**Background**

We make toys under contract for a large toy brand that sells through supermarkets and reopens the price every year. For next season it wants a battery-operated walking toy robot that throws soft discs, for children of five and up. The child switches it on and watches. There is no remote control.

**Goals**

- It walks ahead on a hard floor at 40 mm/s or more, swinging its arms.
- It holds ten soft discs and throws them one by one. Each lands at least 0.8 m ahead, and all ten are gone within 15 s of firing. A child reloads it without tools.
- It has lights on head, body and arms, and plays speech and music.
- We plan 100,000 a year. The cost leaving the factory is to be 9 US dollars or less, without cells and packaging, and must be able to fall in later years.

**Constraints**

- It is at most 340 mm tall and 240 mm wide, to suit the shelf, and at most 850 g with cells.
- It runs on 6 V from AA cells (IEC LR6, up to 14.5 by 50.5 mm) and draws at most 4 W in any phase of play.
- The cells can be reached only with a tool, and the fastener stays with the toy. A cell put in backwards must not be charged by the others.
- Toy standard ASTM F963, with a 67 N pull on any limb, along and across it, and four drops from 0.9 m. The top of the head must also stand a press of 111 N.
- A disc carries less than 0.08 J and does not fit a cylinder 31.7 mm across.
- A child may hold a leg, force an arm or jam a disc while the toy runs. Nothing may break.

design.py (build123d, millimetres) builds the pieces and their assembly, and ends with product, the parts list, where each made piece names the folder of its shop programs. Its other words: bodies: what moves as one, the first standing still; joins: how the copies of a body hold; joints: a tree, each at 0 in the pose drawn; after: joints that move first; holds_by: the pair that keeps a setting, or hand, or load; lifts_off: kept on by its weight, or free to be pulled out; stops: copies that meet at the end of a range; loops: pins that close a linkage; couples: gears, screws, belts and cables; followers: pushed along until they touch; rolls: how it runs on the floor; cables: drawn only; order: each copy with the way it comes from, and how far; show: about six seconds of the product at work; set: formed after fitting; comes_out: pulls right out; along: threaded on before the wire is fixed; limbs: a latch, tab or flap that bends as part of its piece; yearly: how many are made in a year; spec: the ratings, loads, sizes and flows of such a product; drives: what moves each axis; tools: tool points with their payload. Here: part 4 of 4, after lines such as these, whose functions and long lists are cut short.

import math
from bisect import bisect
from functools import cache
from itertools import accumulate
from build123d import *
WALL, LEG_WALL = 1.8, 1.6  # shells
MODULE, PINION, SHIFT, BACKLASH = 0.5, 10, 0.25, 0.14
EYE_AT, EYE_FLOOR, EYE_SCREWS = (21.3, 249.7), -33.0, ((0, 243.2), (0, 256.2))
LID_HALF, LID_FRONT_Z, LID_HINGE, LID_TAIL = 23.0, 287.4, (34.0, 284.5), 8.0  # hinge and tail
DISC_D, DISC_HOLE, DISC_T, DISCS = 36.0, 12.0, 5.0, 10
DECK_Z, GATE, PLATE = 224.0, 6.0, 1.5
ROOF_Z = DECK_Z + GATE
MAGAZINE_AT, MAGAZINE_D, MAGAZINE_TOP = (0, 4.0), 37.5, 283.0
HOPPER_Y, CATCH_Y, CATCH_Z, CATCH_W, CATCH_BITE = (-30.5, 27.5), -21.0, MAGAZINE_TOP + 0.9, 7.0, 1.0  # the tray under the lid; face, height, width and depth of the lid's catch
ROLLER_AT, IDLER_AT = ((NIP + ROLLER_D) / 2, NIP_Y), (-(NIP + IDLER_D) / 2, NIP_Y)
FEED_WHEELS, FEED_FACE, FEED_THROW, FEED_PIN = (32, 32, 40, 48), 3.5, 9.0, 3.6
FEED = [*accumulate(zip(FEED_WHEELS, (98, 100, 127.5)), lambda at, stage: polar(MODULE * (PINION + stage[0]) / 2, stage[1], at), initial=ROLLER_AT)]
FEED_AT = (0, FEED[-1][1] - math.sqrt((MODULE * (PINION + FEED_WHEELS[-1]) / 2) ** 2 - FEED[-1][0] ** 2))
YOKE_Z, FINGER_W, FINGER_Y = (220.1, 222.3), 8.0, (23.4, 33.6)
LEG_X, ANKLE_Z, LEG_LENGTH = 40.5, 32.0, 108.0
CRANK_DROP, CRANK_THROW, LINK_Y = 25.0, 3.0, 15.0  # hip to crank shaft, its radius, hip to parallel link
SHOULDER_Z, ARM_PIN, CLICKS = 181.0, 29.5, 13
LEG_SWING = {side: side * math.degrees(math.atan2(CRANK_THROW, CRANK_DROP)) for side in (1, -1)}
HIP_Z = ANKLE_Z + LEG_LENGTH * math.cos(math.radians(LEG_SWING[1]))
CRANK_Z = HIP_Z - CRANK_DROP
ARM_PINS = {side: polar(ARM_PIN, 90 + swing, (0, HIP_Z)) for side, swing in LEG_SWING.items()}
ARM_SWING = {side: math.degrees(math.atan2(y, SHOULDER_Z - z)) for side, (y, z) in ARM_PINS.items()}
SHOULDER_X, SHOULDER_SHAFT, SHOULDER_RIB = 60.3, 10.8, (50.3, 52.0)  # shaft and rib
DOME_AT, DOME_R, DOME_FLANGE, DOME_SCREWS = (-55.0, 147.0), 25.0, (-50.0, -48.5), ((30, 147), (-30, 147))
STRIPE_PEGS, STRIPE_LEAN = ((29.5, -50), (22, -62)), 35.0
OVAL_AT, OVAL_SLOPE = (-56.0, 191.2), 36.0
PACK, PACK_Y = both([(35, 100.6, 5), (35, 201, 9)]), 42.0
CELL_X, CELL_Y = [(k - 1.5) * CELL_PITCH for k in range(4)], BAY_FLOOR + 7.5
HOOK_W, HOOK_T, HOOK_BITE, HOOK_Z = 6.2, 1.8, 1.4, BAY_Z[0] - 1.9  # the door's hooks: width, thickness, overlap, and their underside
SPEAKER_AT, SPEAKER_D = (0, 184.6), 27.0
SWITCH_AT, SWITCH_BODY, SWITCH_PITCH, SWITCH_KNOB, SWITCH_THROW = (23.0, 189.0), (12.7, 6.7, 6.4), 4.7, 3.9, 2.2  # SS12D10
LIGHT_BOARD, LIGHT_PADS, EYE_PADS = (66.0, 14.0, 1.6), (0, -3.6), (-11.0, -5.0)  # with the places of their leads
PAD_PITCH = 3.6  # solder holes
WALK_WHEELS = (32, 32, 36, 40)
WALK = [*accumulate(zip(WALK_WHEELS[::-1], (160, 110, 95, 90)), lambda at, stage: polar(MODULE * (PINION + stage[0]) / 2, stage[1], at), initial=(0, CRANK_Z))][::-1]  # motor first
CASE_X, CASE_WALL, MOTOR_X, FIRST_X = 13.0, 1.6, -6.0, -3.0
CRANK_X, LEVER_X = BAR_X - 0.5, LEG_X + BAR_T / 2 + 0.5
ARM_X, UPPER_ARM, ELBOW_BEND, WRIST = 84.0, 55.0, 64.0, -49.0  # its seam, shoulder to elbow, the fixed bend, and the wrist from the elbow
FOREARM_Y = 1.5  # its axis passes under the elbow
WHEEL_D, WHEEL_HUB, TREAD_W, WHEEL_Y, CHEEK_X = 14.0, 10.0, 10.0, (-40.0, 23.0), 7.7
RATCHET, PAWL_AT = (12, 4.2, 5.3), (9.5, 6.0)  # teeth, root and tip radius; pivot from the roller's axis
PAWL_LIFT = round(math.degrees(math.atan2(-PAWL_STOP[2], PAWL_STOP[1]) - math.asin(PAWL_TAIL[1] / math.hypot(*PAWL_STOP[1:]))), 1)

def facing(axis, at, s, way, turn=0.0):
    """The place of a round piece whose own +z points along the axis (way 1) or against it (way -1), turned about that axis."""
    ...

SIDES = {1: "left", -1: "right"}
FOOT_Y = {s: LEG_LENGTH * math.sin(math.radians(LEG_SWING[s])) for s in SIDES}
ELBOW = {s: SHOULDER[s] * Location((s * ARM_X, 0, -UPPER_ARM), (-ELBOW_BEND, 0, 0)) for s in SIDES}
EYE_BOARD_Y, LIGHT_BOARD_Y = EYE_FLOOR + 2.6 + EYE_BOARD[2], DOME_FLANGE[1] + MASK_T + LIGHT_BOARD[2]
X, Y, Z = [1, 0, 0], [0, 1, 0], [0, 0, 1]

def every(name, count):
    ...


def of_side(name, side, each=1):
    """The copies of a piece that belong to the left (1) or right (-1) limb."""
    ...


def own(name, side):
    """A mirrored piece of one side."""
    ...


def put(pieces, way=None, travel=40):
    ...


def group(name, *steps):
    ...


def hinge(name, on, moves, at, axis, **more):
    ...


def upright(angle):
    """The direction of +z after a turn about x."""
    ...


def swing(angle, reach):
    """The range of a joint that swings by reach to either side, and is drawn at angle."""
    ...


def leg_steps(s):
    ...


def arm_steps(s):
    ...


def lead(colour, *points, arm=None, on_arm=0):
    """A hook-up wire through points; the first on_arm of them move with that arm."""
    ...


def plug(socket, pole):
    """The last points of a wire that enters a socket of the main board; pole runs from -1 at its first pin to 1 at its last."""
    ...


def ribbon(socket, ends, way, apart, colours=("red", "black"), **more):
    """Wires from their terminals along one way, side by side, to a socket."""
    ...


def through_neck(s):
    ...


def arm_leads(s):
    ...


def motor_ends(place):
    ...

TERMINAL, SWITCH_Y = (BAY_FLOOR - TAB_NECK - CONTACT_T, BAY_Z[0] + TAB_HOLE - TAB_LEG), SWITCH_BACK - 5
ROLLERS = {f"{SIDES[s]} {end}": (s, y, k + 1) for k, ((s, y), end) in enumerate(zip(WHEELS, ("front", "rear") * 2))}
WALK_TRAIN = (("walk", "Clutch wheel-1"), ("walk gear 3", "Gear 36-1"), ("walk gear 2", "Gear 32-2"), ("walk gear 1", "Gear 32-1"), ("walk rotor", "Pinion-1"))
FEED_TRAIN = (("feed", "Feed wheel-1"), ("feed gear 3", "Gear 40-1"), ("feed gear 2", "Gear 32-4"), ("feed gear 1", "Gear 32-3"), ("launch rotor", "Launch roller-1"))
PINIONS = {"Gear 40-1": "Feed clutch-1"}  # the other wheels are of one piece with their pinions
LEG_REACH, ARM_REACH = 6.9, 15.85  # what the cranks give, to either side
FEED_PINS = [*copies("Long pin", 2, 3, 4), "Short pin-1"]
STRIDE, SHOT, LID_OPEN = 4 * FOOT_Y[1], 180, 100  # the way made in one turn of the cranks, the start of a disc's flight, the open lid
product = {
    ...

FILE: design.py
    "joints": [
        *(hinge(name, "torso", name, (0, *at), X) for (name, _), at in zip(WALK_TRAIN, WALK[::-1])),
        *(hinge(name, "torso", name, (*at, DECK_Z), Z) for (name, _), at in zip(FEED_TRAIN, (FEED_AT, *FEED[::-1]))),
        *(joint for s, side in SIDES.items() for joint in (
            hinge(f"{side} hip", "torso", f"{side} leg", (s * LEG_X, 0, HIP_Z), X, range=swing(LEG_SWING[s], LEG_REACH)),
            hinge(f"{side} link", "torso", f"{side} link", (s * LEG_X, LINK_Y, HIP_Z), X, range=swing(LEG_SWING[s], LEG_REACH)),
            hinge(f"{side} ankle", f"{side} leg", f"{side} boot", (s * LEG_X, FOOT_Y[s], ANKLE_Z), X, range=swing(-LEG_SWING[s], LEG_REACH)),
            hinge(f"{side} shoulder", "torso", f"{side} arm", (s * SHOULDER_X, 0, SHOULDER_Z), X, range=swing(ARM_SWING[s], ARM_REACH)))),
        *(hinge(f"{name} roller", f"{SIDES[s]} boot", f"{name} roller", (s * LEG_X, FOOT_Y[s] + y, WHEEL_D / 2), X) for name, (s, y, _) in ROLLERS.items()),
        *(hinge(f"{name} pawl", f"{SIDES[s]} boot", f"{name} pawl", (s * LEG_X, FOOT_Y[s] + y + PAWL_AT[0], WHEEL_D / 2 + PAWL_AT[1]), X, range=[-PAWL_LIFT, 1]) for name, (s, y, _) in ROLLERS.items()),
        hinge("idler", "torso", "idler", (*IDLER_AT, DECK_Z), Z),
        {"name": "pusher", "type": "slide", "on": "torso", "moves": "pusher", "at": [0, FINGER_Y[0], DECK_Z], "axis": [0, -1, 0], "range": [0, 2 * FEED_THROW]},
        {"name": "shot", "type": "slide", "on": "torso", "moves": "disc", "at": [*MAGAZINE_AT, DECK_Z], "axis": [0, -1, 0], "range": [-0.7, SHOT], "comes_out": True},
        {"name": "stack", "type": "slide", "on": "torso", "moves": "stack", "at": [*MAGAZINE_AT, ROOF_Z], "axis": [0, 0, -1], "range": [-80, DISC_T], "comes_out": True, "lifts_off": True, "after": {"lid": LID_OPEN, "shot": SHOT}},
        hinge("lid", "torso", "lid", (0, *LID_HINGE), [-1, 0, 0], range=[0, LID_OPEN], holds_by=["Crown lid-1", "Hopper-1"]),
        {"name": "switch", "type": "slide", "on": "torso", "moves": "switch", "at": [SWITCH_AT[0], PACK_Y, SWITCH_AT[1]], "axis": [0, 0, -1], "range": [0, SWITCH_THROW], "holds_by": ["Switch-1", "Switch knob-1"]},
    ],
    "limbs": [{"name": "catch", "of": "Crown lid-1", "box": [[-CATCH_W / 2 - 1, CATCH_Y - 1, CATCH_Z - 4], [CATCH_W / 2 + 1, CATCH_Y + 2.5, CATCH_Z + 13]], "at": [0, CATCH_Y + 0.6, CATCH_Z + 13], "axis": X, "range": [0, 6]}],
    "stops": [{"joint": "lid", "at": 0, "between": ["Crown lid-1", "Face shell-1"]}, {"joint": "lid", "at": LID_OPEN, "between": ["Crown lid-1", "Rear helmet-1"]},
              *({"joint": f"{name} pawl", "at": -PAWL_LIFT, "between": [f"Pawl-{n}", *of_side("Sole", s)]} for name, (s, _, n) in ROLLERS.items()),
              {"joint": "stack", "at": DISC_T, "between": ["Disc-2", "Deck-1"]},
              *({"joint": "switch", "at": at, "between": ["Switch knob-1", "Switch-1"]} for at in (0, SWITCH_THROW))],
    "loops": [
        *(loop for s, side in SIDES.items() for loop in (
            {"between": [f"{side} leg", "walk"], "type": "slot", "at": [s * LEG_X, s * CRANK_THROW, CRANK_Z], "axis": X, "along": upright(LEG_SWING[s])},
            {"between": [f"{side} arm", f"{side} leg"], "type": "slot", "at": [s * (LEVER_X + 1.2), *ARM_PINS[s]], "axis": X, "along": upright(ARM_SWING[s])},
            {"between": [f"{side} boot", f"{side} link"], "at": [s * LEG_X, FOOT_Y[s] + LINK_Y, ANKLE_Z], "axis": X})),
        {"between": ["pusher", "feed"], "type": "slot", "at": [0, FEED_AT[1] + FEED_THROW, sum(YOKE_Z) / 2], "axis": Z, "along": X},
    ],
    "couples": [{"follows": fast, "drive": slow, "ratio": -count / PINION, "between": [PINIONS.get(pinion, pinion), wheel]}
                for train, wheels in ((WALK_TRAIN, WALK_WHEELS), (FEED_TRAIN, FEED_WHEELS)) for (slow, wheel), (fast, pinion), count in zip(train, train[1:], wheels[::-1])],
    "followers": [*({"joint": f"{name} pawl", "between": [f"Pawl-{n}", f"Sole roller-{n}"], "toward": 1} for name, (_, _, n) in ROLLERS.items()),
                  {"joint": "stack", "between": ["Disc-2", "Disc-1"], "toward": 1}, {"joint": "catch", "between": ["catch", "Hopper-1"], "toward": -1}],
    # the boots roll ahead in turn, while the pawls of the other one hold
    "rolls": {"along": [0, -1, 0], "wheels": [[f"{name} roller", f"Tread-{n}"] for name, (_, _, n) in ROLLERS.items()]},
    # The motors give 1.0 mN m, at 9000 and 11000 rpm, and four meshes pass two thirds of it. Each peak is the slip of that train's clutch.
    "drives": [{"joint": "walk", "by": ["Walk motor-1", "Walk motor shaft-1"], "rated": 0.1, "peak": 0.15, "speed": 366},
               {"joint": "feed", "by": ["Launch motor-1", "Launch motor shaft-1"], "rated": 0.13, "peak": 0.15, "speed": 336}],
    "tools": [{"on": own("hand", s), "at": [round(v, 1) for v in (ELBOW[s] * Location((0, FOREARM_Y, WRIST - 12))).position], "payload_kg": 0} for s in SIDES],
    # Rail 6 V, under 1 A with everything running: four AA cells in series, the slide switch, socket J1, Q7 against cells put in backwards, and the resettable fuse F1.
    # Rail 3.3 V, 10 mA: regulator U2, for U1, the speech controller that holds the sounds and runs the cycle.
    # Walk motor: Q1 and J2. Launch motor: its own resettable fuse F2, Q2 and J3, through the neck. Speaker: the bridge Q8 to Q11, and J4.
    # Eye board: Q3 and J5, through the neck. Arm lamps: Q3, J7 and J8, through the hollow shoulder shafts. Light board: Q4 to Q6, one for each colour, and J6.
    "cables": [
        lead("red", (CELL_X[0], *TERMINAL), (-20.5, 21.5, 106), (-17, 21, 113), (-8, 22.3, 128), (8, 22.3, 155), (14, 23, 172), (19, 25, 185), (SWITCH_AT[0], SWITCH_Y, SWITCH_AT[1])),
        lead("red", (SWITCH_AT[0], SWITCH_Y, SWITCH_AT[1] + SWITCH_PITCH), (26, 24, 191), (29.3, 19, 187), (28.5, 9, 186.5), (23, 2, 188), (19, 3.5, 189.2), *plug("supply", -1)),
        lead("black", (CELL_X[3], *TERMINAL), (20.5, 21.5, 106), (16, 21, 114), (14.5, 21, 130), (23, 21, 140), (29, 20.5, 149), (30, 19, 162), (30, 15, 179), (28, 7, 184), (24, 3.8, 187), *plug("supply", 1)),
        *ribbon("walk motor", motor_ends(facing("x", WALK[0], MOTOR_X, 1, 90)), [(-35.5, -13, 162), (-27, -8, 166), (-14, -5, 172), (2, -2, 172)], (0, -0.7, 0), ("red", "blue")),
        *ribbon("launch motor", motor_ends(facing("z", ROLLER_AT, ROOF_Z + PLATE, -1)), [(34, -6, 264), (35.5, 5, 256), *through_neck(1)], (0, 0.6, 0), ("red", "blue")),
        *ribbon("eyes", [[(x + EYE_PADS[0], y, EYE_AT[1] + EYE_PADS[1]) for y in (EYE_BOARD_Y, EYE_BOARD_Y + 3)] for x in (-PAD_PITCH / 2, PAD_PITCH / 2)], [(-22, -18, 247), (-33, 0, 247), *through_neck(-1)], (0, 0.6, 0)),
        # with a loop of slack, so that it is plugged while the front lies 80 mm away
        *ribbon("belly", [[(LIGHT_PADS[0] + (k - 1.5) * PAD_PITCH, y, DOME_AT[1] + LIGHT_PADS[1]) for y in (LIGHT_BOARD_Y, LIGHT_BOARD_Y + 3)] for k in range(4)],
                [(0, -41.5, 132), (0, -42, 111), (0, -38, 106), (0, -34, 111), (-3, -34, 140), (-6, -33.5, 160), (-7, -28, 166), (-7.5, -15, 167)], (1.8, 0, 0), ("yellow", "red", "green", "blue")),
        *ribbon("speaker", [[(-9, y, SPEAKER_AT[1] + z) for y in (PACK_Y - WALL - 3.2, 33)] for z in (-2, 2)], [(-17, 26, 185.5), (-28.5, 20, 185.5), (-28.5, 9, 186), (-22.5, 3, 188)], (0, 0, 0.7), ("yellow", "yellow")),
        *arm_leads(1), *arm_leads(-1),
    ],
    "order": [
        group("crank shaft", put("Crank shaft-1"), put("Clutch hub-1", X), *(put(piece, (-1, 0, 0), 50) for piece in ("Clutch wheel-1", "Clutch spring-1", "Collar-1"))),
        put("Gearbox right-1"), put(["Walk motor-1", "Walk motor shaft-1"], (-1, 0, 0)), put("Motor clamp-2", (-1, 0, 0), 15), put("Clamp screw-2", (-1, 0, 0), 15),
        put("Pinion-1", X, 15), put(every("Gear pin", 3), X, 25), *(put(gear, X, 20) for _, gear in WALK_TRAIN[3:0:-1]),
        put("@crank shaft", X, 55), put("Gearbox left-1", X, 45), put(every("Gearbox screw", 3), (-1, 0, 0), 25),
        put("Crank-1", X, 15), put("Crank-2", (-1, 0, 0), 15), put(["Hip shaft-1", "Link shaft-1"], X, 100),
        *leg_steps(1), *leg_steps(-1), *arm_steps(1), *arm_steps(-1),
        *(group(f"contact {k + 1}", put(contact), put(f"Cell spring-{k + 1}", (0, 0, 1 if k % 2 else -1), 10)) for k, contact in enumerate(("Bridge contact-2", "Bridge contact-1", "Bridge contact-3", "End contact-2"))),
        group("back", put("Torso back-1"), put("Door insert-1", (0, -1, 0), 60), put("End contact-1", Y, 25), *(put(f"@contact {k}", Y, 25) for k in (1, 2, 3, 4)),
              put("Speaker-1", (0, -1, 0), 60), put(["Switch-1", "Switch knob-1"], (0, -1, 0), 60), put("Switch clamp-1", (0, -1, 0), 60), put(every("Switch screw", 2), (0, -1, 0), 60),
              put("Main board-1", (0, -1, 0)), put(every("Board screw", 2), (0, -1, 0))),
        put("@back", Y, 90), put(every("Mounting screw", 3), (0, -1, 0), 60),
        group("eyes", put("Eye socket-1"), put(every("Eye reflector", 2), (0, -1, 0), 25), put(every("Pupil", 2), (0, -1, 0), 25)),
        group("launch roller", put("Launch roller-1"), put("Launch tyre-1", Z, 10)),
        group("feed", put("Gear tray-1"), put(FEED_PINS, (0, 0, -1), 15),
              *(put(piece, Z, 15) for piece in ("Gear 40-1", "Feed clutch-1", "Feed wheel-1", "Gear 32-4", "Gear 32-3", "Pusher-1"))),
        group("magazine", put("Magazine-1"), put(["Launch motor-1", "Launch motor shaft-1"], Z, 70), put("Motor clamp-1", Z), put("Clamp screw-1", Z), put("@launch roller", (0, 0, -1), 15)),
        group("launcher", put("Deck-1"), put("Long pin-1", (0, 0, -1), 15), put("Idler-1", Z, 15), put("@feed", (0, 0, -1), 20), put(every("Tray screw", 2), (0, 0, -1), 15),
              put("@magazine", Z, 20), put(every("Deck screw", 3), Z, 65), put("Hopper-1", Z, 15), *(put(disc, Z, 70) for disc in every("Disc", DISCS))),
        group("head", put("Face shell-1"), put(["Left eye lens-1", "Right eye lens-1"], Y, 70), put("@eyes", Y, 70), put("Eye board-1", Y, 45), put(every("Eye screw", 2), Y, 55),
              put("@launcher", Y, 70), put(every("Ear cap", 2), Y, 20), {"put": ["Crown lid-1"], "path": [[0, CATCH_BITE + 0.3, 0], [0, 0, 25]]}, put("Rear helmet-1", Y, 45), put(every("Head screw", 4), Y, 65)),
        put("@head", (0, -1, 0), 70),
        group("front", put("Torso front-1"), put(["Left chest stripe-1", "Right chest stripe-1"], upright(STRIPE_LEAN), 20), put("Chest oval-1", upright(OVAL_SLOPE), 10), put("Dome brow-1", (0, -1, 0), 30),
              put("Dome-1", Y, 85), put("Lamp mask-1", Y, 60), put("Light board-1", Y, 55), put(every("Dome screw", 2), Y, 60)),
        put("@front", (0, -1, 0), 90), put(every("Torso screw", 6), Y, 70),
        put(every("Cell", 4), Y, 25), {"put": ["Battery door-1"], "path": [[0, 0, HOOK_BITE], [0, 20, 0]]}, put("Door screw-1", Y, 15),
    ],
    "show": [
        {"light": True, "seconds": 0.4},
        {"move": {"walk": 900, "roll": round(2.5 * STRIDE)}, "seconds": 3, "steady": True},
        # the pusher brings the lowest disc to the roller, which throws it; the stack drops as the pusher goes back
        *({"move": {"feed": angle, "shot": round(FEED_THROW * (1 - math.cos(math.radians(angle))), 1)}, "seconds": 0.2, "steady": True} for angle in (60, 120, 180)),
        {"move": {"feed": 360, "shot": 30}, "seconds": 0.4, "steady": True},
        {"move": {"shot": SHOT}, "seconds": 0.4, "steady": True},
        {"move": {"lid": LID_OPEN}, "seconds": 0.7},
        {"move": {"lid": 0}, "seconds": 0.5},
    ],
    "spec": {"grams": 645, "volts": 6, "watts": 4,
             "loads": [*({"on": "Boot-1", "newtons": 67, "way": way} for way in ([0, 0, -1], X, Y)), {"on": "Shoulder guard-1", "newtons": 67, "way": X},
                       {"on": "Left hand-1", "newtons": 67, "way": [-1, 0, 0]}, {"on": "Crown lid-1", "newtons": 111, "way": [0, 0, -1], "at": [0, 0, 304]}]},
}
